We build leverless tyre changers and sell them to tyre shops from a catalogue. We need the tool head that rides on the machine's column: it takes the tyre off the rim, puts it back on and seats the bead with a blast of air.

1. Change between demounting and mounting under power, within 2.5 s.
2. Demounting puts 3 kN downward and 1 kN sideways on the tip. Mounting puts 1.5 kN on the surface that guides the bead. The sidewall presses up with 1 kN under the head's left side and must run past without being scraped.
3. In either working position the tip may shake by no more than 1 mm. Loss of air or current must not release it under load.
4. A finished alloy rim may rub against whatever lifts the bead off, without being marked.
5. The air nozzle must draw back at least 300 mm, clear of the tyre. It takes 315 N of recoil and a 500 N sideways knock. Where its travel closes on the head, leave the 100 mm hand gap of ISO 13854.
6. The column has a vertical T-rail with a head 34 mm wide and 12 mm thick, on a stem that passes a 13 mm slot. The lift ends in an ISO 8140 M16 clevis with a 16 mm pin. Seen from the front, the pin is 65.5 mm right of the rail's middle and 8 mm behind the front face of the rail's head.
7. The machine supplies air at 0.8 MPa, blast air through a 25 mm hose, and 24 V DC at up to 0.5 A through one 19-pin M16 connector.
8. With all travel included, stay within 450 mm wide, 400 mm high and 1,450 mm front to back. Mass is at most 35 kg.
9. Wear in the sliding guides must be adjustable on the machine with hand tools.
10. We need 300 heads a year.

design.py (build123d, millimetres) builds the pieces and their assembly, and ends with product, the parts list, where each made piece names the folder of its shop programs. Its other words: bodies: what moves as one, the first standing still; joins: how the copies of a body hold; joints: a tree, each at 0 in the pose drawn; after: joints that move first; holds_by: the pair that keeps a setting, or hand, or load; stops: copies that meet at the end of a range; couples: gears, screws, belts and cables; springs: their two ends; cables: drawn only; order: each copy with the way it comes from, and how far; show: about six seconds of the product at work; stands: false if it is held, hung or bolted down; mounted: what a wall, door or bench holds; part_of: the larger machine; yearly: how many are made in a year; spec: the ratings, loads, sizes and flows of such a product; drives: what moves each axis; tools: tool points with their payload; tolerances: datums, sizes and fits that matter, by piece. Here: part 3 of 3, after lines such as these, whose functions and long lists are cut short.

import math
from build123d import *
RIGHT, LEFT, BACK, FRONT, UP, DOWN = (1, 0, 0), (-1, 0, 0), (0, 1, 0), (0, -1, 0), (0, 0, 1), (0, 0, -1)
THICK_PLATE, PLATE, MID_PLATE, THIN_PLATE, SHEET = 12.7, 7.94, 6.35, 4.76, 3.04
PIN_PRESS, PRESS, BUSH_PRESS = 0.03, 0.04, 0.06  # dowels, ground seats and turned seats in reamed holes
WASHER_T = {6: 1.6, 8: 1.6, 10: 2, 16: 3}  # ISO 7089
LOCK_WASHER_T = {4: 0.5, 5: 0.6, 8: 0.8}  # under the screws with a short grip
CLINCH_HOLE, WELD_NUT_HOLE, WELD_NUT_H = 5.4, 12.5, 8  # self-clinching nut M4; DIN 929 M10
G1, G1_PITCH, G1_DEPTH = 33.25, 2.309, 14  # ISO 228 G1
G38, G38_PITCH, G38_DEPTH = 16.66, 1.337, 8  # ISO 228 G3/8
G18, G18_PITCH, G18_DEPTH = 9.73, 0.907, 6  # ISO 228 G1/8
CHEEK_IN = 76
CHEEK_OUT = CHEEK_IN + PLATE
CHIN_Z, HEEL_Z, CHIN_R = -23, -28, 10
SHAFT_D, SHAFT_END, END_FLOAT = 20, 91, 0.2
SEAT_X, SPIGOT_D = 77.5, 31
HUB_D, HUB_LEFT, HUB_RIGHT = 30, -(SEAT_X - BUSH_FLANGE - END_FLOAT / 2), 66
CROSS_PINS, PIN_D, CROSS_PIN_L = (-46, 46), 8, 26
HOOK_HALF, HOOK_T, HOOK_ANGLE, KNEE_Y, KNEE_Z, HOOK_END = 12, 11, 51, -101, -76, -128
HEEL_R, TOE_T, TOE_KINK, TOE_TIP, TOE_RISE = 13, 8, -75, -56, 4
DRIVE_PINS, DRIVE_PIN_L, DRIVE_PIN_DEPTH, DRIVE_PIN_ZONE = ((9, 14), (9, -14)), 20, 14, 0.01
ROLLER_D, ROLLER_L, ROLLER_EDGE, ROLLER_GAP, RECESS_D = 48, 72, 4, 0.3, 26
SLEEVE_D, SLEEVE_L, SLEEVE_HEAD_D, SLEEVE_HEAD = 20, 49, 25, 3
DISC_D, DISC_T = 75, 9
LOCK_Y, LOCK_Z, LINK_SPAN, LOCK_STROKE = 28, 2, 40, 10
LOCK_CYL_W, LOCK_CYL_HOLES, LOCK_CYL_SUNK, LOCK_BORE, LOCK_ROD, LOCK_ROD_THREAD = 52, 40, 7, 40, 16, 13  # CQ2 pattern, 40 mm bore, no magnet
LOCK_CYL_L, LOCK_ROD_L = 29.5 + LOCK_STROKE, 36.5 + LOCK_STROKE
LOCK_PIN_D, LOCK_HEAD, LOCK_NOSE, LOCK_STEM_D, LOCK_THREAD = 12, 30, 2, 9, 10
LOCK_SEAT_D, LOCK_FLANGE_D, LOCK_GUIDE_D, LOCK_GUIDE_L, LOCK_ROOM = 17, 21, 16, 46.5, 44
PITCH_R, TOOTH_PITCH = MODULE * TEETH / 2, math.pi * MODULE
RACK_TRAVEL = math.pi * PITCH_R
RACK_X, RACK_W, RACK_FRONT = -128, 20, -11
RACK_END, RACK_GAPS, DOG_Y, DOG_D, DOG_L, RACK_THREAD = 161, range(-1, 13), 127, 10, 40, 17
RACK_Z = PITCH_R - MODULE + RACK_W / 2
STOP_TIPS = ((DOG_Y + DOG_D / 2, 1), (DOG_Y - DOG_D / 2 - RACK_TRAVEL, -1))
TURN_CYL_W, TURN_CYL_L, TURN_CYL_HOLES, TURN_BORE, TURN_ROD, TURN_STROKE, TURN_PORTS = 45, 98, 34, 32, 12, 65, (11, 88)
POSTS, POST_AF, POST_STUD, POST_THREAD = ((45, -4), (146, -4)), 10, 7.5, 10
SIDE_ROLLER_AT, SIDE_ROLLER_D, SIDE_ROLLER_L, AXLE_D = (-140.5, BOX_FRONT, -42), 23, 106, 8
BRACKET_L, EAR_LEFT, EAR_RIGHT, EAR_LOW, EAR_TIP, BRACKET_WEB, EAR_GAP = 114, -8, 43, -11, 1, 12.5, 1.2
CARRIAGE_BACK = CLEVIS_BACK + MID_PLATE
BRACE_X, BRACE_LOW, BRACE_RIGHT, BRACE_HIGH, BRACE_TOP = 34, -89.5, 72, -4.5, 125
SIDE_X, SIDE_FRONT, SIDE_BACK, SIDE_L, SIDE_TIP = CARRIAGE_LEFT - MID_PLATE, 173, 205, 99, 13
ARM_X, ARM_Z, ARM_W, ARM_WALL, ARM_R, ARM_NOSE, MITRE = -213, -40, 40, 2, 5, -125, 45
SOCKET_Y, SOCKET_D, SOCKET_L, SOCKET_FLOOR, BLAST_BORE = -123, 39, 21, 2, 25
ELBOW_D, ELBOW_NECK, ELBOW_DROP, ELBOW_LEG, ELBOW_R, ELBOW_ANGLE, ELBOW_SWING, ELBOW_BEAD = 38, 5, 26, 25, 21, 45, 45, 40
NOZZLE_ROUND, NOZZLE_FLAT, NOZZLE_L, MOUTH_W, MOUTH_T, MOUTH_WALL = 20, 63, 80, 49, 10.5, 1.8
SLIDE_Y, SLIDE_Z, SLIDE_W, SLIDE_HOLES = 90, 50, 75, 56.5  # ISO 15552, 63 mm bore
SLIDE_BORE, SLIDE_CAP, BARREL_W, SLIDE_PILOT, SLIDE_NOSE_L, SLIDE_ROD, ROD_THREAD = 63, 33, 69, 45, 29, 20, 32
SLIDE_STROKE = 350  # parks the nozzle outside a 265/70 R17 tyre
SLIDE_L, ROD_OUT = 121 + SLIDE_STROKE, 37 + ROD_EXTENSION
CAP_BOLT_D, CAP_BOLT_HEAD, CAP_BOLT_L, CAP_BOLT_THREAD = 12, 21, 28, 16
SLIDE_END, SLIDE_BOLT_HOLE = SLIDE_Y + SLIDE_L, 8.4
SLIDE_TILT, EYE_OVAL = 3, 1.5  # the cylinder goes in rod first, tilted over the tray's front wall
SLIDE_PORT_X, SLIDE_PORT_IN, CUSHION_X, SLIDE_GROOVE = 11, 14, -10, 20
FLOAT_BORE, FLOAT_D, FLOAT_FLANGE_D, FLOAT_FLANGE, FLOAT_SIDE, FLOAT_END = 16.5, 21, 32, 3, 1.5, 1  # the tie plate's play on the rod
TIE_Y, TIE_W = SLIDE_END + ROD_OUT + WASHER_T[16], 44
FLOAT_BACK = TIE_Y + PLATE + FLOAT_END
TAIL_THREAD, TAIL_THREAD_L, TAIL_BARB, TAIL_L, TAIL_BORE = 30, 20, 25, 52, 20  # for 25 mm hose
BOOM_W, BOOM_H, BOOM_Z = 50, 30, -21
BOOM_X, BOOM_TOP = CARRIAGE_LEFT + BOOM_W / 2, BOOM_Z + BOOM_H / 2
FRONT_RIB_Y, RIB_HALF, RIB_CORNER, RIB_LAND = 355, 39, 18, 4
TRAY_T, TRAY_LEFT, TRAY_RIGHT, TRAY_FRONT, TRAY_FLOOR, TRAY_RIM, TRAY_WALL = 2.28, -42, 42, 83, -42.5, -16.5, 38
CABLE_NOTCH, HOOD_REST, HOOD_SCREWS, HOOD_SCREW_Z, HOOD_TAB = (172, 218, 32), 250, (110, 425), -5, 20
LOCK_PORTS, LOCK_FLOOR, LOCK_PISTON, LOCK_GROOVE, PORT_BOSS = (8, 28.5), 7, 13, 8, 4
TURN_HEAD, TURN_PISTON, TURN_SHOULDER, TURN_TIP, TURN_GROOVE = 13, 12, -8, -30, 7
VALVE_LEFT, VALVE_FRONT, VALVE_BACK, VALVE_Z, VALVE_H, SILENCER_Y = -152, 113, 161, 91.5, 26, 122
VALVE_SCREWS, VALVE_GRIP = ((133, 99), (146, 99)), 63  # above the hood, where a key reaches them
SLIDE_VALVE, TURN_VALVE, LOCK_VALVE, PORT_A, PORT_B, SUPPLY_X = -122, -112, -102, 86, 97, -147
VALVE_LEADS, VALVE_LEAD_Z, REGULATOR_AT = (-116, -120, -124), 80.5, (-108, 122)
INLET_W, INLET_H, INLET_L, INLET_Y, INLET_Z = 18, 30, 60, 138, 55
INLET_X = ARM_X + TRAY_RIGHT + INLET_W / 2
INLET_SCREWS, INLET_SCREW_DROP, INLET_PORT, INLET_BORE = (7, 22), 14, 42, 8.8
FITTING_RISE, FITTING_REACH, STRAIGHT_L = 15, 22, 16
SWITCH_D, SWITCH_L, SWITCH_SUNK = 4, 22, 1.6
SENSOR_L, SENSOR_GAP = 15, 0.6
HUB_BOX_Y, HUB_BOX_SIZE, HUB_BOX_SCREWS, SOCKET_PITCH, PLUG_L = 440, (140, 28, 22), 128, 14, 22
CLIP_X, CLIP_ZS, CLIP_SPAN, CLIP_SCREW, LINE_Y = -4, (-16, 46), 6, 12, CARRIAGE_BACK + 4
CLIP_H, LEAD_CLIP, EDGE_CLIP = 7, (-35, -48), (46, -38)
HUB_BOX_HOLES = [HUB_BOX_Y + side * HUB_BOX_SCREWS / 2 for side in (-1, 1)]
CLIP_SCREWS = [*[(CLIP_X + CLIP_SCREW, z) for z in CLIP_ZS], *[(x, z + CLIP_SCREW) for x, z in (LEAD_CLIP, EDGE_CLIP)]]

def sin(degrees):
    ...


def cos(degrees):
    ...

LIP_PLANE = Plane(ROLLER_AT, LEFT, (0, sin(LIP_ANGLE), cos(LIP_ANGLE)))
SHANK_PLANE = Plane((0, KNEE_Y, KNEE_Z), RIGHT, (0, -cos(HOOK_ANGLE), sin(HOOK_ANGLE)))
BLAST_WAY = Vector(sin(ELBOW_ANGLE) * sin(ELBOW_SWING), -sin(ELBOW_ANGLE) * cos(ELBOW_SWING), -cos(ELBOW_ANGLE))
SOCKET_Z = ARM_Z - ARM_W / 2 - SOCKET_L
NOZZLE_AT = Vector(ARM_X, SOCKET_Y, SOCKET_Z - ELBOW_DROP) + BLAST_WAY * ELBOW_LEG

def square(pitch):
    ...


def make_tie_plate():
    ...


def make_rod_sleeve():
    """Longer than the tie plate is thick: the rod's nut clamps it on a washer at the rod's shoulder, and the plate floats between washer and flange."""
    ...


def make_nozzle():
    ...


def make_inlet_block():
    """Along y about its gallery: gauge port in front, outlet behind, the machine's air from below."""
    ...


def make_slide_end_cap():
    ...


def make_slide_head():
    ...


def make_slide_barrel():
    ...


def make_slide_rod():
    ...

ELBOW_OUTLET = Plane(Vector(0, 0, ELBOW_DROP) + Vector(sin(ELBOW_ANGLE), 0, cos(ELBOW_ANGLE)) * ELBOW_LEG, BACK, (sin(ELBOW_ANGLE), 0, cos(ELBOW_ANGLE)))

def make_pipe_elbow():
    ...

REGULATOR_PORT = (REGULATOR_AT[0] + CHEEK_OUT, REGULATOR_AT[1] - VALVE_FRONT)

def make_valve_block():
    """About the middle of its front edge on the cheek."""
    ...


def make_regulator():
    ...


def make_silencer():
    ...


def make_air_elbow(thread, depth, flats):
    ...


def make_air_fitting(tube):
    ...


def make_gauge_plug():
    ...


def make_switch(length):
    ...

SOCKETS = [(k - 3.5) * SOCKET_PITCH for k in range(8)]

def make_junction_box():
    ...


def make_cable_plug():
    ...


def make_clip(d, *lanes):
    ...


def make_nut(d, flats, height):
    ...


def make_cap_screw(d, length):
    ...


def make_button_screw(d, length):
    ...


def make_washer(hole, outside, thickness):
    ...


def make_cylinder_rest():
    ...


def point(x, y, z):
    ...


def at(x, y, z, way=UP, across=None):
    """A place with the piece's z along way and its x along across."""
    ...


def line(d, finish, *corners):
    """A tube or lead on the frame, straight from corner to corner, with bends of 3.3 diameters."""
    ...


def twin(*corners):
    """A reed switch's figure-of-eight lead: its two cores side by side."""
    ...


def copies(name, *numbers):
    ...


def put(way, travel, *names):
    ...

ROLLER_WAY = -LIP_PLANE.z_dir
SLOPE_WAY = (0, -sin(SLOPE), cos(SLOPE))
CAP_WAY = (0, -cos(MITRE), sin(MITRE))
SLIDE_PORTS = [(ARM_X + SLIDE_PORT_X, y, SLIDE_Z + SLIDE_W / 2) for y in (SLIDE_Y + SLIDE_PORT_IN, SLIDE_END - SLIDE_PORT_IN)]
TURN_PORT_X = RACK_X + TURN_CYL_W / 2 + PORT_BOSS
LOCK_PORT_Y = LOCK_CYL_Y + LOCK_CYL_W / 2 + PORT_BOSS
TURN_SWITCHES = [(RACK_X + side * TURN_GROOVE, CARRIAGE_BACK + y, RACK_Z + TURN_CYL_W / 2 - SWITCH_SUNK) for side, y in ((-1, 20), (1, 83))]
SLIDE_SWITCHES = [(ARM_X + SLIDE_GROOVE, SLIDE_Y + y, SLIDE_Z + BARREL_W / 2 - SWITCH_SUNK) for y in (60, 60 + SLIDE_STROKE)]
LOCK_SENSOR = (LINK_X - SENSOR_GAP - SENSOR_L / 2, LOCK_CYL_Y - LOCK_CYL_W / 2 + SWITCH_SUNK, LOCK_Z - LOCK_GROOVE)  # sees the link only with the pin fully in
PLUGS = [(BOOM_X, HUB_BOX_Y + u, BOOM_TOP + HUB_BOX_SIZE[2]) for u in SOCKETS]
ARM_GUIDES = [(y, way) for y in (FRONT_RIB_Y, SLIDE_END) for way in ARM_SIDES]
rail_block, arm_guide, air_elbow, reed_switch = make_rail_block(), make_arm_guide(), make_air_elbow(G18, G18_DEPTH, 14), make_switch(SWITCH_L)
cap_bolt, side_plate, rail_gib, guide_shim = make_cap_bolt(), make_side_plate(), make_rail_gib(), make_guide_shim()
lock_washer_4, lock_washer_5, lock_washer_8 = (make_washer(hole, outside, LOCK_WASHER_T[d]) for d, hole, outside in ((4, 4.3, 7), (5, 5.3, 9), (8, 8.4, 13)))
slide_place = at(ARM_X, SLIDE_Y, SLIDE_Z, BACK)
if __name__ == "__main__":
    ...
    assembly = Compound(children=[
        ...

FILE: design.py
        at(ARM_X, SOCKET_Y, SOCKET_Z, DOWN, (sin(ELBOW_SWING), -cos(ELBOW_SWING), 0)) * make_pipe_elbow(),  # Pipe elbow-1
        at(*NOZZLE_AT, BLAST_WAY, (cos(ELBOW_SWING), sin(ELBOW_SWING), 0)) * make_nozzle(),  # Nozzle-1
        at(ARM_X, TIE_Y + PLATE, ARM_Z, FRONT) * make_tie_plate(),  # Tie plate-1
        at(ARM_X, TIE_Y + PLATE, ARM_Z, BACK) * make_nut(TAIL_THREAD, 41, 9),  # Tail nut-1
        at(ARM_X, FLOAT_BACK, SLIDE_Z, FRONT) * make_rod_sleeve(),  # Rod sleeve-1
        at(ARM_X, TIE_Y, SLIDE_Z, FRONT) * make_washer(17, 30, WASHER_T[16]),  # Washer M16-1
        at(ARM_X, FLOAT_BACK + FLOAT_FLANGE, SLIDE_Z, BACK) * make_nut(16, 24, 8),  # Rod nut-1
        slide_place * make_slide_barrel(),  # Slide barrel-1
        slide_place * make_slide_end_cap(),  # Slide end cap-1
        slide_place * make_slide_head(),  # Slide head-1
        slide_place * make_slide_rod(),  # Slide rod-1
        *[at(ARM_X + u, y - way[1] * CAP_BOLT_HEAD, SLIDE_Z + v, way) * cap_bolt for y, way in ((SLIDE_Y, FRONT), (SLIDE_END, BACK)) for u, v in square(SLIDE_HOLES)],  # Cap bolt
        *[at(ARM_X + u, SLIDE_END + MID_PLATE, SLIDE_Z + v, BACK) * lock_washer_8 for u, v in square(SLIDE_HOLES)],  # Lock washer M8
        *[at(ARM_X + u, SLIDE_END + MID_PLATE + LOCK_WASHER_T[8], SLIDE_Z + v, BACK) * make_cap_screw(8, 20) for u, v in square(SLIDE_HOLES)],  # Slide screw
        at(ARM_X, SLIDE_Y + SLIDE_CAP / 2, SLIDE_Z + TRAY_FLOOR, DOWN) * make_cylinder_rest(),  # Cylinder rest-1

        at(-CHEEK_OUT, VALVE_FRONT, VALVE_Z) * make_valve_block(),  # Valve block-1
        *[at(-CHEEK_OUT - VALVE_GRIP, y, z, LEFT) * make_cap_screw(4, 70) for y, z in VALVE_SCREWS],  # Valve screw
        at(VALVE_LEFT, SILENCER_Y, VALVE_Z, LEFT) * make_silencer(),  # Silencer-1
        at(*REGULATOR_AT, VALVE_Z + VALVE_H / 2) * make_regulator(),  # Regulator-1
        at(INLET_X, INLET_Y, INLET_Z) * make_inlet_block(),  # Inlet block-1
        *[at(ARM_X + TRAY_RIGHT - TRAY_T, INLET_Y + y, INLET_Z - INLET_SCREW_DROP, LEFT) * lock_washer_5 for y in INLET_SCREWS],  # Lock washer M5
        *[at(ARM_X + TRAY_RIGHT - TRAY_T - LOCK_WASHER_T[5], INLET_Y + y, INLET_Z - INLET_SCREW_DROP, LEFT) * make_button_screw(5, 12) for y in INLET_SCREWS],  # Button screw
        at(INLET_X, INLET_Y + 1, INLET_Z, FRONT) * make_gauge_plug(),  # Gauge plug-1
        at(INLET_X, INLET_Y + INLET_L, INLET_Z, BACK) * make_air_fitting(6),  # Supply fitting-1
        *[at(*port, UP, across) * make_air_elbow(G38, G38_DEPTH, 17) for port, across in zip(SLIDE_PORTS, (BACK, FRONT))],  # Slide elbow
        *[at(TURN_PORT_X, CARRIAGE_BACK + y, RACK_Z, RIGHT, across) * air_elbow for y, across in zip(TURN_PORTS, (BACK, UP))],  # Air elbow

        at(INLET_X, INLET_Y + INLET_PORT, INLET_Z + INLET_W / 2 - INLET_H, DOWN, BACK) * air_elbow,  # Air elbow-3
        *[at(CHEEK_OUT + x, LOCK_PORT_Y, LOCK_Z, BACK) * make_air_fitting(4) for x in LOCK_PORTS],  # Lock fitting
        *[at(*place, BACK) * reed_switch for place in TURN_SWITCHES + SLIDE_SWITCHES],  # Reed switch
        at(*LOCK_SENSOR, RIGHT) * make_switch(SENSOR_L),  # Lock sensor-1
        at(BOOM_X, HUB_BOX_Y, BOOM_TOP, UP, BACK) * make_junction_box(),  # Junction box-1
        *[at(BOOM_X, y, PLUGS[0][2]) * make_cap_screw(4, 25) for y in HUB_BOX_HOLES],  # Junction box screw
        *[at(*place) * make_cable_plug() for place in PLUGS],  # Cable plug
        *[at(CLIP_X, CARRIAGE_BACK, z, BACK) * make_clip(4, -CLIP_SPAN / 2, CLIP_SPAN / 2) for z in CLIP_ZS],  # Tube clip
        at(EDGE_CLIP[0], CARRIAGE_BACK, EDGE_CLIP[1], BACK, UP) * make_clip(4, -CLIP_SPAN / 2, CLIP_SPAN / 2),  # Tube clip-3
        at(LEAD_CLIP[0], CARRIAGE_BACK, LEAD_CLIP[1], BACK, UP) * make_clip(2.4, 0),  # Lead clip-1
        *[at(x, CARRIAGE_BACK + CLIP_H, z, BACK) * make_cap_screw(4, 12) for x, z in CLIP_SCREWS],  # Clip screw
    ])


BLACK, TUBE, LEAD_WIRE = "#2b2b2d paint", "black plastic", "dark grey rubber"
STEEL, CHROMOLY, ACETAL, FREE_CUTTING, CASE_STEEL = "mild steel S235", "alloy steel 42CrMo4", "acetal (POM)", "free-cutting steel 11SMnPb30", "case-hardening steel 16MnCr5"
TURN_CYLINDER = "compact air cylinder 32 x 65, double-acting, magnetic piston, 10 bar"
LOCK_CYLINDER = "compact air cylinder 40 x 10, CQ2 pattern, double-acting, no magnet, 10 bar"
SLIDE_CYLINDER = "air cylinder ISO 15552 63 x 350, rod extended by 100, double-acting, cushioned, magnetic piston, 10 bar"


def made(material, finish, *names):
    return {name: {"folder": name.lower().replace(" ", "_"), "material": material, "finish": finish} for name in names}


def thread(male, d, pitch, start, end):
    return {"male": male, "d": d, "pitch": pitch, "from": list(start), "to": list(end)}


def unit(name, material, finish, grams, *threads):
    return {"bought": name, "material": material, "finish": finish, "grams": grams, "threads": list(threads)}


G18_STUD = thread(True, G18, G18_PITCH, (0, 0, 0), (0, 0, -G18_DEPTH))
PIECES = {
    **made(STEEL, BLACK, "Carriage", "Side plate", "Lift lug", "Boom", "Front rib", "Rear rib", "Cylinder tray", "Back wall", "Left cheek", "Right cheek",
           "Top plate", "Gusset", "Left guard", "Right guard", "Left boss", "Stop lug", "Roller shelf", "Roller bracket", "Arm", "Arm cap", "Arm end plate",
           "Hose tail", "Nozzle socket"),
    **made("structural steel S355", BLACK, "Right boss", "Tie plate"),
    **made("steel DC01", "zinc steel", "Guide shim"),
    **made("steel DC01", BLACK, "Cylinder hood", "Rack box"),
    **made(CHROMOLY, "chrome", "Tool", "Index disc"),
    **made(CHROMOLY, "steel", "Shaft"),
    **made("steel C45", "steel", "Pinion"),
    **made("steel C45", "blackened steel", "Rack"),
    **made(STEEL, "#c8be14 paint", "Pinion washer"),
    **made(STEEL, "zinc steel", "Lock link"),
    **made(FREE_CUTTING, "zinc steel", "Box post", "Rod sleeve"),
    **made(FREE_CUTTING, "blackened steel", "Roller sleeve", "Sidewall axle"),
    **made(CASE_STEEL, "steel", "Lock pin", "Lock guide"),
    **made("spring steel", "steel", "Lock spring"),
    **made("phosphor bronze", "bronze", "Shaft bush", "Thrust pad", "Rail gib"),
    **made("ductile iron", "blackened steel", "Rail block"),
    **made(ACETAL, "#2b2b2d plastic", "Mounting roller", "Rack guide", "Arm guide"),
    **made(ACETAL, "white plastic", "Sidewall roller"),
    **made("PA12", "#ffb870 plastic", "Rim guard"),
    **made("stainless steel 304", "chrome", "Nozzle"),
    **made("aluminium 6061-T6", "aluminium", "Inlet block"),
    **made(FREE_CUTTING, "blackened steel", "Guide sleeve"),

    "Turn cylinder": unit(TURN_CYLINDER, "aluminium", "aluminium", 360,
                          *[thread(False, 6, 1, (u, v, 0), (u, v, 12)) for u, v in square(TURN_CYL_HOLES)],
                          *[thread(False, G18, G18_PITCH, (TURN_CYL_W / 2 + PORT_BOSS, 0, z), (TURN_CYL_W / 2 - 3, 0, z)) for z in TURN_PORTS]),
    "Turn rod": unit(TURN_CYLINDER, "steel", "chrome", 120, thread(True, 10, 1.25, (0, 0, TURN_SHOULDER), (0, 0, TURN_TIP))),
    "Lock cylinder": unit(LOCK_CYLINDER, "aluminium", "aluminium", 190,
                          *[thread(False, G18, G18_PITCH, (LOCK_CYL_W / 2 + PORT_BOSS, 0, z), (LOCK_CYL_W / 2 - 3, 0, z)) for z in LOCK_PORTS]),
    "Lock rod": unit(LOCK_CYLINDER, "steel", "chrome", 80, thread(False, 8, 1.25, (0, 0, LOCK_ROD_L), (0, 0, LOCK_ROD_L - LOCK_ROD_THREAD))),
    "Slide barrel": unit(SLIDE_CYLINDER, "aluminium", "#a89c88 paint", 1570,
                         *[thread(False, 8, 1.25, (u, v, z), (u, v, z + depth)) for u, v in square(SLIDE_HOLES) for z, depth in ((SLIDE_CAP, 20), (SLIDE_L - SLIDE_CAP, -20))]),
    "Cap bolt": unit("cylinder cap bolt M8, head tapped M8", "steel", "zinc steel", 23, thread(True, 8, 1.25, (0, 0, 0), (0, 0, -CAP_BOLT_L)),
                     thread(False, 8, 1.25, (0, 0, CAP_BOLT_HEAD), (0, 0, CAP_BOLT_HEAD - CAP_BOLT_THREAD))),
    "Slide end cap": unit(SLIDE_CYLINDER, "aluminium", "dark grey paint", 380,
                          thread(False, G38, G38_PITCH, (SLIDE_PORT_X, -SLIDE_W / 2, SLIDE_PORT_IN), (SLIDE_PORT_X, G38_DEPTH + 1 - SLIDE_W / 2, SLIDE_PORT_IN))),
    "Slide head": unit(SLIDE_CYLINDER, "aluminium", "dark grey paint", 470,
                       thread(False, G38, G38_PITCH, (SLIDE_PORT_X, -SLIDE_W / 2, SLIDE_L - SLIDE_PORT_IN), (SLIDE_PORT_X, G38_DEPTH + 1 - SLIDE_W / 2, SLIDE_L - SLIDE_PORT_IN))),
    "Slide rod": unit(SLIDE_CYLINDER, "steel", "chrome", 1640, thread(True, 16, 1.5, (0, 0, SLIDE_L + ROD_OUT), (0, 0, SLIDE_L + ROD_OUT + ROD_THREAD))),
    "Pipe elbow": unit("45 degree street elbow G1, plated", "steel", "chrome", 220,
                       thread(True, G1, G1_PITCH, (0, 0, ELBOW_NECK), (0, 0, -G1_DEPTH)),
                       thread(False, G1, G1_PITCH, ELBOW_OUTLET.origin, ELBOW_OUTLET.from_local_coords((0, 0, -G1_DEPTH - 1)))),
    "Valve block": unit("solenoid valve block, two 5/3 closed-centre valves and one 5/2 spring-return valve, exhaust throttles, push-in ports, 24 V 1 W a coil",
                        "aluminium", "aluminium", 220, thread(False, G18, G18_PITCH, (*REGULATOR_PORT, VALVE_H / 2), (*REGULATOR_PORT, VALVE_H / 2 - G18_DEPTH - 1)),
                        thread(False, G18, G18_PITCH, (VALVE_LEFT + CHEEK_OUT, SILENCER_Y - VALVE_FRONT, 0), (VALVE_LEFT + CHEEK_OUT + G18_DEPTH + 1, SILENCER_Y - VALVE_FRONT, 0))),
    "Regulator": unit("screw-in pressure regulator G1/8 for the valve block, relieving, sealed at 2 bar", "brass", "chrome", 35, G18_STUD),
    "Silencer": unit("exhaust silencer G1/8", "plastic", "white plastic", 4, G18_STUD),
    "Air elbow": unit("push-in swivel elbow G1/8 for 6 mm tube", "brass", "white plastic", 14, G18_STUD),
    "Slide elbow": unit("push-in swivel elbow R3/8 for 6 mm tube", "brass", "white plastic", 30, thread(True, G38, G38_PITCH, (0, 0, 0), (0, 0, -G38_DEPTH))),
    "Supply fitting": unit("push-in fitting G1/8 for 6 mm tube", "brass", "white plastic", 10, G18_STUD),
    "Lock fitting": unit("push-in fitting G1/8 for 4 mm tube", "brass", "chrome", 10, G18_STUD),
    "Gauge plug": unit("socket pipe plug G1/8", "steel", "blackened steel", 3, G18_STUD),
    "Reed switch": unit("reed switch for 4 mm slot with clamp screw, 24 V 50 mA", "plastic", "black plastic", 0.6),
    "Lock sensor": unit("inductive proximity sensor 4 x 15 with slot clamp, PNP, 24 V 100 mA", "stainless steel", "steel", 1.2),
    "Junction box": unit("passive junction box, eight 4-pin M8 sockets with two signals each to one 19-pin M16 connector, 24 V 2 A", "plastic", "dark grey plastic", 115,
                         *[thread(False, 8, 1, (u, 0, HUB_BOX_SIZE[2]), (u, 0, HUB_BOX_SIZE[2] - 7)) for u in SOCKETS]),
    "Cable plug": unit("keyed M8 cable plug, 4 pins, 24 V 3 A", "plastic", "black plastic", 6, thread(True, 8, 1, (0, 0, 0), (0, 0, -6))),
    "Tube clip": unit("twin tube clip 4 mm", "nylon", "black plastic", 2),
    "Lead clip": unit("cable clip 2.4 mm", "nylon", "black plastic", 1.5),
    "Weld nut": unit("weld nut DIN 929 M10", "steel", BLACK, 10, thread(False, 10, 1.5, (0, 0, -1.15), (0, 0, WELD_NUT_H))),
    "Cross pin": unit("slotted spring pin ISO 8752 8 x 26", "spring steel", "blackened steel", 6),
    "Drive pin": unit("hardened dowel pin ISO 8734 8 x 20", "steel", "steel", 8),
    "Tail nut": unit("lock nut M30 x 1.5", "steel", "zinc steel", 52, thread(False, TAIL_THREAD, 1.5, (0, 0, 0), (0, 0, 9))),
    "Brass washer": unit("brass washer 10.5 x 24 x 1.5", "brass", "brass", 5),
    "Lock washer M4": unit("ribbed lock washer 4.3 x 7 x 0.5", "spring steel", "zinc steel", 0.1),
    "Lock washer M5": unit("ribbed lock washer 5.3 x 9 x 0.6", "spring steel", "zinc steel", 0.2),
    "Lock washer M8": unit("ribbed lock washer 8.4 x 13 x 0.8", "spring steel", "zinc steel", 0.5),
    "Key": unit("parallel key DIN 6885 A 5 x 5 x 14", "steel", "steel", 3),
    "Cylinder rest": {"bought": "FOOT 20x5"},
    **{name: {"bought": size, "finish": "zinc steel"} for name, size in {
        "Lower block bolt": "ISO4017 M10x65", "Upper block bolt": "ISO4762 M8x55", "Adjuster bolt": "ISO4017 M10x65", "Thrust screw": "ISO4017 M10x35",
        "Stop screw": "ISO4017 M6x20", "Stop nut": "ISO4032 M6", "Nut M10": "ISO4032 M10", "Adjuster nut": "ISO4035 M10", "Rack nut": "ISO4035 M10x1.25",
        "Rod nut": "ISO4035 M16x1.5", "Washer M16": "ISO7089 M16", "Washer M10": "ISO7089 M10", "Washer M8": "ISO7089 M8", "Washer M6": "ISO7089 M6",
        "Bracket screw": "ISO7380 M5x12", "Hood nut": "CLINCH M4", "E-clip": "DIN6799 6",
        "Clevis screw": "ISO4762 M8x16", "Slide screw": "ISO4762 M8x20", "Turn cylinder screw": "ISO4762 M6x16", "Rack guide screw": "ISO4762 M5x60",
        "Lock cylinder screw": "ISO4762 M5x40", "Arm guide screw": "ISO7380 M5x10", "Valve screw": "ISO4762 M4x70", "Junction box screw": "ISO4762 M4x25",
        "Clip screw": "ISO4762 M4x12", "Hood screw": "ISO7380 M4x6", "Box screw": "ISO7380 M5x8", "Button screw": "ISO7380 M5x12",
        "Guard screw": "ISO10642 M4x12", "Lock pin screw": "ISO10642 M5x16", "Lock rod screw": "ISO10642 M8x20"}.items()},
    **{name: {"bought": size, "finish": "blackened steel"} for name, size in {
        "Roller screw": "ISO4762 M8x60", "Clevis dowel": "ISO2338 8x14", "Stop dog": "ISO2338 10x40", "Push pin": "ISO2338 4x40"}.items()},
}
PIECES["Box post"]["threads"] = [thread(True, 6, 1, (0, 0, -1.6), (0, 0, -POST_STUD))]
PIECES["Left cheek"]["threads"] = [thread(False, 6, 1, (y, z, 0), (y, z, PLATE)) for y, z in POSTS]
PIECES["Nozzle"]["threads"] = [thread(True, G1, G1_PITCH, (0, 0, 0), (0, 0, -G1_DEPTH))]
PIECES["Rack"]["threads"] = [thread(False, 10, 1.25, (0, RACK_END, RACK_Z - PITCH_R), (0, RACK_END - RACK_THREAD, RACK_Z - PITCH_R))]

# MIG fillet welds. The clevis is welded on a mandrel and the ribs on a dummy cylinder and arm; the weld nuts are projection welded.
# The right boss's bead runs round its keyhole outline and stops 5 short of the lock cylinder's seat. The roller shelf is welded along both faces.
# The hose tail is welded to the inside of its end plate before that goes on the arm
WELDS = [("Side plate-1", "Carriage-1"), ("Side plate-2", "Carriage-1"), ("Lift lug-1", "Carriage-1"), ("Boom-1", "Carriage-1"), ("Side plate-1", "Boom-1"),
         ("Front rib-1", "Boom-1"), ("Rear rib-1", "Boom-1"), ("Cylinder tray-1", "Front rib-1"),
         ("Cylinder tray-1", "Rear rib-1"), ("Left cheek-1", "Back wall-1"), ("Right cheek-1", "Back wall-1"), ("Top plate-1", "Back wall-1"),
         ("Top plate-1", "Left cheek-1"), ("Top plate-1", "Right cheek-1"), ("Gusset-1", "Left cheek-1"), ("Gusset-1", "Back wall-1"),
         ("Gusset-2", "Right cheek-1"), ("Gusset-2", "Back wall-1"), ("Left guard-1", "Left cheek-1"), ("Right guard-1", "Right cheek-1"),
         ("Left boss-1", "Left cheek-1"), ("Right boss-1", "Right cheek-1"), ("Stop lug-1", "Left cheek-1"), ("Stop lug-2", "Left cheek-1"),
         ("Roller shelf-1", "Left cheek-1"), ("Arm cap-1", "Arm-1"), ("Arm end plate-1", "Arm-1"), ("Hose tail-1", "Arm end plate-1"), ("Nozzle socket-1", "Arm-1"),
         ("Weld nut-1", "Side plate-1"), ("Weld nut-2", "Side plate-2")]
PRESSED = [("Shaft bush-1", "Left boss-1"), ("Shaft bush-2", "Right boss-1"), ("Lock guide-1", "Right boss-1"), ("Stop dog-1", "Rack-1"),
           *[(f"{pin}-{n}", seat) for n in (1, 2) for pin, seat in
             (("Cross pin", "Shaft-1"), ("Cross pin", "Tool-1"), ("Drive pin", "Index disc-1"), ("Drive pin", "Tool-1"), ("Clevis dowel", "Back wall-1"),
              ("Hood nut", "Cylinder tray-1"))]]
# Anaerobic pipe sealant seals both G1 threads and keeps the elbow's aim against the 33 N m of a stalled slide; the rubber rest is self-adhesive.
# Screws in metal that have no lock nut or lock washer get medium threadlocker, which a key undoes; it is not listed as a join
# The push pins slide into their gib by hand and push on the floors of their holes; anaerobic retaining compound keeps them from dropping out
GLUED = [("Pipe elbow-1", "Nozzle socket-1"), ("Nozzle-1", "Pipe elbow-1"), ("Cylinder rest-1", "Cylinder tray-1"),
         *[(f"Push pin-{n}", f"Rail gib-{(n + 1) // 2}") for n in range(1, 5)]]


def slide_lines():
    """Under the hood from both ends, and out through the notch in the tray."""
    low, cross, wall = SLIDE_Z + BARREL_W / 2 + 3.5, TRAY_FRONT + sum(CABLE_NOTCH[:2]) / 2, ARM_X + TRAY_RIGHT
    for (x, y, top), way, outlet in zip(SLIDE_PORTS, (1, -1), (PORT_A, PORT_B)):
        high, mouth, lane = top + FITTING_RISE, y + way * FITTING_REACH, cross - way * 6
        yield line(6, TUBE, (x, mouth, high), (x, mouth + way * 8, high), (x, mouth + way * 28, low), (x, lane, low), (wall + 5, lane, low),
                   (SLIDE_VALVE, lane, outlet), (SLIDE_VALVE, VALVE_BACK, outlet))
    for (x, y, z), way, plug in zip(SLIDE_SWITCHES, (1, -1), (6, 7)):
        lane, drop, level = cross - way * 16, wall + 15 + 3 * way, SLIDE_Z + 12
        yield from twin((x, y + way * SWITCH_L / 2, z), (x, y + way * 25, z), (x, y + way * 45, low), (x, lane, low), (drop, lane, low),
                        (drop, lane, level), (drop, PLUGS[plug][1], level), *to_plug(plug, level))


def turn_lines():
    x, (front, rear) = TURN_PORT_X + FITTING_RISE, (CARRIAGE_BACK + y for y in TURN_PORTS)
    loop = front + 2 * FITTING_REACH
    yield line(6, TUBE, (x, front + FITTING_REACH, RACK_Z), (x, loop, RACK_Z), (TURN_VALVE, loop, PORT_A), (TURN_VALVE, VALVE_BACK, PORT_A))
    yield line(6, TUBE, (x, rear, RACK_Z + FITTING_REACH), (x, rear, PORT_B), (TURN_VALVE, SIDE_BACK, PORT_B), (TURN_VALVE, VALVE_BACK, PORT_B))
    for (x, y, z), plug in zip(TURN_SWITCHES, (2, 1)):
        yield from twin((x, y + SWITCH_L / 2, z), (x, PLUGS[plug][1] - 20, z), *to_plug(plug, z))


def lock_lines():
    """Under the right cheek, round the carriage's brace and along its back; a clip at the brace holds both tubes clear of the cut edges."""
    mouth, under = LOCK_PORT_Y + STRAIGHT_L, HEEL_Z - 3
    for k, (port, outlet) in enumerate(zip(LOCK_PORTS, (PORT_B, PORT_A))):
        x, y, drop = CHEEK_OUT + port, mouth + 17, CHEEK_OUT + LOCK_PORTS[0] + 8 * k
        low, riser = EDGE_CLIP[1] + CLIP_SPAN * (0.5 - k), CLIP_X + CLIP_SPAN * (0.5 - k)
        yield line(4, TUBE, (x, mouth, LOCK_Z), (x, y, LOCK_Z), (drop, y, under - 3), (BRACE_RIGHT, LINE_Y, low), (riser, LINE_Y, low),
                   (riser, LINE_Y, outlet), (LOCK_VALVE, LINE_Y, outlet), (LOCK_VALVE, VALVE_BACK, outlet))
    x, y, z = LOCK_SENSOR
    end, front, lane, low, side = x - SENSOR_L / 2, y - 4, CHEEK_IN - 16, LEAD_CLIP[1], BOOM_X + BOOM_W / 2 + 3
    socket, arch = PLUGS[0][1], PLUGS[0][2] + PLUG_L + 10
    yield line(2.4, LEAD_WIRE, (end, y, z), (end - 3, y, z), (end - 9, front, z), (end - 17, front, z - 8), (end - 17, front, under), (lane, mouth, under), (lane, LINE_Y, low),
               (side + 6, LINE_Y, low), (side, SIDE_BACK, BOOM_Z), (side, socket, BOOM_Z), (side, socket, arch), *to_plug(0, arch))


def valve_lines():
    mouth = INLET_Y + INLET_L + STRAIGHT_L
    yield line(6, TUBE, (INLET_X, mouth, INLET_Z), (INLET_X, mouth + 22, INLET_Z), (SUPPLY_X, mouth + 22, VALVE_Z), (SUPPLY_X, VALVE_BACK, VALVE_Z))
    for plug, x in enumerate(VALVE_LEADS, 3):
        yield line(3, LEAD_WIRE, (x, VALVE_BACK, VALVE_LEAD_Z), (x, PLUGS[plug][1] - 20, VALVE_LEAD_Z), *to_plug(plug, VALVE_LEAD_Z))


def to_plug(number, level):
    x, y, z = PLUGS[number]
    return (x, y, level), (x, y, z + PLUG_L)


# Each of the three weldments is powder coated, with seats and threads masked, straight after its last weld
ORDER = [
    # Carriage weldment, with its lower rail block and arm guides
    {"put": ["Carriage-1"]}, put(BACK, 20, "Boom-1", "Lift lug-1"),
    *[step for n in (1, 2) for step in (
        {"group": f"side plate {n}", "steps": [{"put": [f"Side plate-{n}"]}, put(RIGHT, 10, f"Weld nut-{n}")]}, put(BACK, 50, f"@side plate {n}"))],
    put(LEFT, 40, "Front rib-1"), put(BACK, 20, "Rear rib-1"),
    {"group": "tray", "steps": [{"put": ["Cylinder tray-1"]}, put(RIGHT, 10, *copies("Hood nut", 1, 2))]}, put(UP, 160, "@tray"),
    *[{"group": f"rail block {n}", "steps": [{"put": [f"Rail block-{n}"]}, put(UP, 40, f"Rail gib-{n}"), put(LEFT, 40, *copies("Push pin", 2 * n - 1, 2 * n))]} for n in (1, 2)],
    put(BACK, 50, "@rail block 1"), put(FRONT, 10, *copies("Washer M10", 1, 2)), put(FRONT, 75, *copies("Lower block bolt", 1, 2)),
    put(BACK, 25, *copies("Washer M10", 3, 4)), put(BACK, 25, *copies("Nut M10", 1, 2)),
    *[step for n, (_, way) in enumerate(ARM_GUIDES, 1) for step in (
        {"group": f"guide {n}", "steps": [{"put": [f"Arm guide-{n}"]}, put(way, 20, f"Guide shim-{n}")]}, put(FRONT, 25, f"@guide {n}"), put(FRONT, 20, f"Arm guide screw-{n}"))],
    # Air inlet, turnover cylinder and junction box
    {"group": "inlet", "steps": [{"put": ["Inlet block-1"]}, put(FRONT, 15, "Gauge plug-1"), put(BACK, 15, "Supply fitting-1"), put(DOWN, 15, "Air elbow-3")]},
    put(FRONT, 140, "@inlet"), put(LEFT, 10, *copies("Lock washer M5", 6, 7)), put(LEFT, 20, *copies("Button screw", 3, 4)),
    {"group": "turn cylinder", "steps": [{"put": ["Turn cylinder-1", "Turn rod-1"]}, put(RIGHT, 15, *copies("Air elbow", 1, 2)),
                                         put(BACK, 100, *copies("Reed switch", 1, 2)), put(FRONT, 30, "Rack nut-1")]},
    {"put": ["@turn cylinder"], "path": [[0, 32, 0], [80, 0, 0]]},
    put(FRONT, 10, *copies("Washer M6", 1, 2, 3, 4)), put(FRONT, 25, *copies("Turn cylinder screw", 1, 2, 3, 4)),
    put(UP, 30, "Junction box-1"), put(UP, 30, *copies("Junction box screw", 1, 2)),
    put(BACK, 15, "Lead clip-1", *copies("Tube clip", 1, 2, 3)), put(BACK, 20, *copies("Clip screw", 1, 2, 3, 4)),
    # Clevis weldment with the tool and its lock; the upper rail block is screwed through the carriage into it
    {"group": "clevis", "steps": [
        {"put": ["Left cheek-1"]}, put(LEFT, 20, "Left boss-1", "Stop lug-1", "Stop lug-2"), put(LEFT, 20, "Roller shelf-1"), put(BACK, 20, "Back wall-1"), put(FRONT, 20, "Right cheek-1"),
        put(RIGHT, 20, "Right boss-1"), put(UP, 20, "Top plate-1"), put(DOWN, 180, "Gusset-1", "Gusset-2"), put(SLOPE_WAY, 20, "Left guard-1", "Right guard-1"),
        put(LEFT, 40, "Thrust pad-1"), put(RIGHT, 25, "Shaft bush-1"), put(LEFT, 25, "Shaft bush-2"),
        {"group": "lock guide", "steps": [{"put": ["Lock spring-1"]}, put(RIGHT, 50, "Lock guide-1")]}, put(LEFT, 55, "@lock guide"),  # grease keeps the spring in
        *[step for n, (_, way) in enumerate(STOP_TIPS, 1) for step in (
            {"group": f"stop {n}", "steps": [{"put": [f"Stop screw-{n}"]}, put((0, -way, 0), 25, f"Stop nut-{n}")]}, put((0, way, 0), 20, f"@stop {n}"))],
        {"group": "tool", "steps": [
            {"put": ["Tool-1"]}, put(FRONT, 20, "Rim guard-1"), put(SHANK_PLANE.z_dir, 20, *copies("Guard screw", 1, 2)),
            {"group": "roller", "steps": [{"put": ["Roller sleeve-1"]}, put(LIP_PLANE.z_dir, 80, "Mounting roller-1")]},
            put(ROLLER_WAY, 20, "@roller"), put(ROLLER_WAY, 85, "Roller screw-1"),
            {"group": "disc", "steps": [{"put": ["Index disc-1"]}, put(LEFT, 20, *copies("Drive pin", 1, 2))]}, put(RIGHT, 20, "@disc")]},
        put(FRONT, 80, "@tool"), put(LEFT, 200, "Shaft-1"), put(FRONT, 35, *copies("Cross pin", 1, 2)),
        {"group": "thrust screw", "steps": [{"put": ["Thrust screw-1"]}, put(LEFT, 40, "Nut M10-3"), put(LEFT, 40, "Brass washer-1")]}, put(RIGHT, 35, "@thrust screw"),
        {"put": ["Lock pin-1"], "path": [[-66, 0, 0], [0, 40, 0], [0, 0, -60]]},  # through the disc's hole
        {"group": "lock cylinder", "steps": [{"put": ["Lock cylinder-1", "Lock rod-1"]}, put(BACK, 10, *copies("Lock fitting", 1, 2)), put(RIGHT, 25, "Lock sensor-1")]},
        put(RIGHT, 30, "@lock cylinder"), put(RIGHT, 55, *copies("Lock cylinder screw", 1, 2, 3, 4)),
        put(RIGHT, 20, "Lock link-1"), put(RIGHT, 30, "Lock pin screw-1", "Lock rod screw-1"),
        put(BACK, 15, *copies("Clevis dowel", 1, 2))]},
    put(FRONT, 120, "@clevis"), put(BACK, 10, *copies("Washer M8", 1, 2, 3, 4)), put(BACK, 25, *copies("Clevis screw", 1, 2, 3, 4)),
    put(BACK, 50, "@rail block 2"), put(BACK, 10, *copies("Washer M8", 5, 6)), put(BACK, 65, *copies("Upper block bolt", 1, 2)),
    *[step for n in (1, 2) for step in (
        {"group": f"adjuster {n}", "steps": [{"put": [f"Adjuster bolt-{n}"]}, put(RIGHT, 70, f"Adjuster nut-{n}")]}, put(LEFT, 65, f"@adjuster {n}"))],
    # Rack and pinion, timed with the tool locked hook down; the cylinder's screws are tightened once the rack runs freely in its guide.
    # The rack comes straight on while the piston rod is turned into it
    {"group": "rack", "steps": [{"put": ["Rack-1"]}, put(RIGHT, 25, "Stop dog-1")]}, {"put": ["@rack"], "path": [[0, -30, 0], [-20, 0, 0], [0, -170, 0]]},
    put(FRONT, 60, "Rack guide-1"), put(LEFT, 65, *copies("Guide sleeve", 1, 2)), put(LEFT, 75, *copies("Rack guide screw", 1, 2)),
    put(FRONT, 15, "Key-1"), put(LEFT, 30, "Pinion-1"), put(LEFT, 15, "Pinion washer-1"), put(LEFT, 10, "Lock washer M5-1"), put(LEFT, 20, "Button screw-1"),
    put(LEFT, 15, *copies("Box post", 1, 2)), put(FRONT, 200, "Rack box-1"), put(LEFT, 10, *copies("Lock washer M5", 2, 3)), put(LEFT, 15, "Button screw-2", *copies("Box screw", 1, 2)),
    {"group": "sidewall roller", "steps": [{"put": ["Roller bracket-1"]}, put(DOWN, 30, "Sidewall roller-1"), put(FRONT, 120, "Sidewall axle-1"), put(DOWN, 20, "E-clip-1")]},
    put(DOWN, 20, "@sidewall roller"), put(DOWN, 10, *copies("Lock washer M5", 4, 5)), put(DOWN, 25, *copies("Bracket screw", 1, 2)),
    put(UP, 100, "Cylinder rest-1"),
    {"group": "slide cylinder", "steps": [{"put": ["Slide barrel-1", "Slide end cap-1", "Slide head-1", "Slide rod-1"]},
                                          put(FRONT, 55, *copies("Cap bolt", 1, 2, 3, 4)), put(BACK, 55, *copies("Cap bolt", 5, 6, 7, 8)), put(UP, 10, *copies("Reed switch", 3, 4))]},
    {"put": ["@slide cylinder"], "turn": {"at": point(ARM_X, SLIDE_END + MID_PLATE, SLIDE_Z + SLIDE_W / 2), "axis": LEFT, "angle": SLIDE_TILT},
     "path": [list(Vector(0, -cos(SLIDE_TILT), sin(SLIDE_TILT)) * (ROD_OUT + ROD_THREAD + 10)), [0, 0, 110]]},
    put(BACK, 10, *copies("Lock washer M8", 1, 2, 3, 4)), put(BACK, 30, *copies("Slide screw", 1, 2, 3, 4)),
    put(UP, 15, *copies("Slide elbow", 1, 2)), put(UP, 80, "Cylinder hood-1"), put(LEFT, 10, *copies("Lock washer M4", 1, 2)), put(LEFT, 15, *copies("Hood screw", 1, 2)),
    {"group": "arm", "steps": [{"put": ["Arm end plate-1"]}, put(BACK, 15, "Hose tail-1"), put(FRONT, 15, "Arm-1"), put(DOWN, 15, "Nozzle socket-1"), put(CAP_WAY, 15, "Arm cap-1")]},
    put(FRONT, 850, "@arm"), put(BACK, 40, "Washer M16-1"), put(BACK, 60, "Tie plate-1"), put(BACK, 40, "Rod sleeve-1"), put(BACK, 55, "Tail nut-1", "Rod nut-1"),
    {"group": "nozzle", "steps": [{"put": ["Pipe elbow-1"]}, put(BLAST_WAY, 25, "Nozzle-1")]}, put(DOWN, 25, "@nozzle"),
    # Valves and plugs go on last, and come off with nothing else removed
    {"group": "valves", "steps": [{"put": ["Valve block-1"]}, put(LEFT, 15, "Silencer-1"), put(UP, 15, "Regulator-1")]}, {"put": ["@valves"], "path": [[0, 0, 25], [-15, 0, 0], [0, 0, 80]]},
    put(LEFT, 80, *copies("Valve screw", 1, 2)), put(UP, 15, *copies("Cable plug", *range(1, 9))),
]

BLASTER_STALL, BLAST_THRUST = 620, 315
MOUTH = point(*(NOZZLE_AT + BLAST_WAY * NOZZLE_FLAT))
SIDE_ROLLER_MIDDLE = point(*(Vector(SIDE_ROLLER_AT) + (0, BRACKET_L / 2, 0)))
TOE = point(0, TOE_KINK - 4, HOOK_END + TOE_T)
ROLLER_MIDDLE = point(*LIP_PLANE.from_local_coords((0, 0, -ROLLER_L / 2)))

product = {
    "name": "Tyre changer tool head with turnover tool and bead blaster",
    "yearly": 300,
    "part_of": "leverless tyre changer",
    "stands": False,
    "mounted": copies("Rail block", 1, 2),
    "pieces": PIECES,
    "bodies": {
        "frame": ["Carriage-1"],
        "tool": ["Tool-1", "Rim guard-1", "Roller sleeve-1", "Roller screw-1", "Index disc-1", "Shaft-1", "Key-1", "Pinion-1", "Pinion washer-1", "Button screw-1",
                 "Lock washer M5-1", *copies("Guard screw", 1, 2), *copies("Drive pin", 1, 2), *copies("Cross pin", 1, 2)],
        "mounting roller": ["Mounting roller-1"],
        "rack": ["Rack-1", "Stop dog-1", "Rack nut-1", "Turn rod-1"],
        "lock": ["Lock pin-1", "Lock link-1", "Lock rod-1", "Lock pin screw-1", "Lock rod screw-1"],
        "sidewall roller": ["Sidewall roller-1"],
        "blaster": ["Arm-1", "Arm cap-1", "Arm end plate-1", "Hose tail-1", "Nozzle socket-1", "Pipe elbow-1", "Nozzle-1", "Tie plate-1", "Tail nut-1",
                    "Rod sleeve-1", "Washer M16-1", "Rod nut-1", "Slide rod-1"],
    },
    "joins": [*[[a, b, "weld"] for a, b in WELDS], *[[a, b, "press"] for a, b in PRESSED], *[[a, b, "glue"] for a, b in GLUED],
              *[[f"Reed switch-{n}", barrel, "clamp"] for n, barrel in enumerate(2 * ["Turn cylinder-1"] + 2 * ["Slide barrel-1"], 1)],
              ["Lock sensor-1", "Lock cylinder-1", "clamp"]],
    "joints": [
        {"name": "turnover", "type": "hinge", "on": "frame", "moves": "tool", "at": point(0, 0, 0), "axis": RIGHT, "range": [0, 180], "after": {"lock": LOCK_STROKE},
         "holds_by": ["Lock pin-1", "Index disc-1"]},  # the pin holds at 0 and 180 only, and the closed-centre valve in between
        {"name": "rack", "type": "slide", "on": "frame", "moves": "rack", "at": point(RACK_X, 0, RACK_Z), "axis": FRONT, "range": [0, RACK_TRAVEL]},
        {"name": "lock", "type": "slide", "on": "frame", "moves": "lock", "at": point(CHEEK_OUT, LOCK_Y, LOCK_Z), "axis": RIGHT, "range": [0, LOCK_STROKE]},
        {"name": "blaster", "type": "slide", "on": "frame", "moves": "blaster", "at": point(ARM_X, FRONT_RIB_Y, ARM_Z), "axis": BACK, "range": [0, SLIDE_STROKE]},
        {"name": "mounting roller", "type": "hinge", "on": "tool", "moves": "mounting roller", "at": point(*LIP_PLANE.from_local_coords((0, 0, -SLEEVE_L / 2))), "axis": list(ROLLER_WAY)},
        {"name": "sidewall roller", "type": "hinge", "on": "frame", "moves": "sidewall roller", "at": SIDE_ROLLER_MIDDLE, "axis": BACK},
    ],
    "couples": [{"follows": "rack", "drive": "turnover", "ratio": RACK_TRAVEL / 180, "between": ["Rack-1", "Pinion-1"]}],

    "stops": [
        {"joint": "rack", "at": 0, "between": ["Stop dog-1", "Stop screw-1"]}, {"joint": "rack", "at": RACK_TRAVEL, "between": ["Stop dog-1", "Stop screw-2"]},
        {"joint": "lock", "at": 0, "between": ["Lock rod-1", "Lock cylinder-1"]}, {"joint": "lock", "at": LOCK_STROKE, "between": ["Lock rod-1", "Lock cylinder-1"]},
        {"joint": "blaster", "at": 0, "between": ["Slide rod-1", "Slide end cap-1"]}, {"joint": "blaster", "at": SLIDE_STROKE, "between": ["Slide rod-1", "Slide head-1"]},
    ],
    "springs": [{"copy": "Lock spring-1", "from": ["lock", point(HUB_RIGHT + LOCK_HEAD, LOCK_Y, LOCK_Z)], "to": ["frame", point(SEAT_X + LOCK_ROOM, LOCK_Y, LOCK_Z)]}],
    # The turnover works at 0.8 MPa, lock and blaster at 0.2. Rated: 90% of that on the piston's ring; peak: all on its full face; the exhaust throttles set the speeds.
    # The turnover cylinder pushes the rack, which turns the pinion; its drive is stated at the tool, with the rack following
    "drives": [
        {"joint": "turnover", "by": ["Turn cylinder-1", "Turn rod-1"], "rated": 9.9, "peak": 12.8, "speed": 120},
        {"joint": "lock", "by": ["Lock cylinder-1", "Lock rod-1"], "rated": 190, "peak": 250, "speed": 50},
        {"joint": "blaster", "by": ["Slide barrel-1", "Slide rod-1"], "rated": 500, "peak": BLASTER_STALL, "speed": 250},
    ],
    "tools": [{"on": "Tool-1", "at": TOE, "payload_kg": 0}],
    # Air, 0.8 MPa from the machine's filter and soft-start valve: inlet block, 6 mm tube to the valve block, then two tubes to each cylinder; exhaust by the silencer.
    #   Turnover: 5/3 closed-centre valve at 0.8 MPa. Blaster: 5/3 closed-centre valve, and lock: 5/2 spring-return valve, both behind the 0.2 MPa regulator.
    # Blast air: the machine's tank valve and 25 mm hose, which hangs in a loop from its column to the hose tail on the arm.
    # 24 V DC, 0.5 A from the machine's controller, at the junction box's M16 connector. Pins 1 and 3 of all sockets are +24 V and 0 V; pins 4 and 2 run singly:
    #   socket 1, pin 4: lock engaged (inductive sensor, three cores, 10 mA);
    #   sockets 2 and 3, pin 4: hook down, mounting end down; sockets 7 and 8, pin 4: blaster out, blaster back (reed switches, two cores each, 10 mA);
    #   socket 4, pin 4: unlock coil (two cores); sockets 5 and 6, pins 4 and 2: the two coils each of turnover and blaster (three cores; 42 mA a coil).
    # The machine fuses the 24 V at 1 A, and its stop button cuts it. With no current both 5/3 valves shut, so that tool and blaster stop where they are with
    # both chambers still filled, and the lock's valve drives the pin home; with no air the pin's spring keeps it in.
    "cables": [*slide_lines(), *turn_lines(), *lock_lines(), *valve_lines()],
    "order": ORDER,
    # Both drive pins are tight in tool and disc, so both pairs of holes are jig ground from the shaft's bore
    "tolerances": {
        "Tool": {"datums": [[HUB_RIGHT, 0, (SHAFT_D + HUB_D) / 4], [0, 0, SHAFT_D / 2]],
                 "features": [{"at": [HUB_RIGHT - DRIVE_PIN_DEPTH / 2, y + (PIN_D - PIN_PRESS) / 2, z], "position": DRIVE_PIN_ZONE} for y, z in DRIVE_PINS]},
        "Index disc": {"datums": [[0, DISC_D / 3, 0], [0, SHAFT_D / 2, DISC_T / 2]],
                       "features": [{"at": [u, v, DISC_T / 2], "position": DRIVE_PIN_ZONE} for u, v in DRIVE_PINS]},
    },
    "show": [
        {"move": {"blaster": SLIDE_STROKE, "lock": LOCK_STROKE}, "seconds": 1.4},
        {"move": {"turnover": 180}, "seconds": 1.5},
        {"move": {"lock": 0}, "seconds": 0.2},
        {"move": {"mounting roller": 720, "sidewall roller": 720}, "seconds": 0.8, "steady": True},
        {"move": {"lock": LOCK_STROKE}, "seconds": 0.2},
        {"move": {"turnover": 0}, "seconds": 1.5},
        {"move": {"lock": 0, "blaster": 0}, "seconds": 1.4},
    ],
    "spec": {
        "grams": 31000,
        "volts": 24,
        "loads": [{"on": "Tool-1", "newtons": 3000, "way": DOWN, "at": TOE}, {"on": "Tool-1", "newtons": 1000, "way": RIGHT, "at": TOE},
                  {"on": "Mounting roller-1", "newtons": 1500, "way": list(LIP_PLANE.y_dir), "at": ROLLER_MIDDLE},
                  {"on": "Sidewall roller-1", "newtons": 1000, "way": UP, "at": SIDE_ROLLER_MIDDLE},
                  {"on": "Nozzle-1", "newtons": BLAST_THRUST, "way": list(-BLAST_WAY), "at": MOUTH},
                  {"on": "Arm-1", "newtons": BLASTER_STALL, "way": BACK, "at": point(ARM_X, ARM_NOSE, ARM_Z)},
                  {"on": "Nozzle socket-1", "newtons": 500, "way": RIGHT, "at": point(ARM_X, SOCKET_Y, SOCKET_Z)}],
        "flows": [{"of": "air", "bar": 8, "in": point(ARM_X, TIE_Y + TAIL_THREAD_L, ARM_Z), "out": MOUTH, "bore": 6}],
    },
}
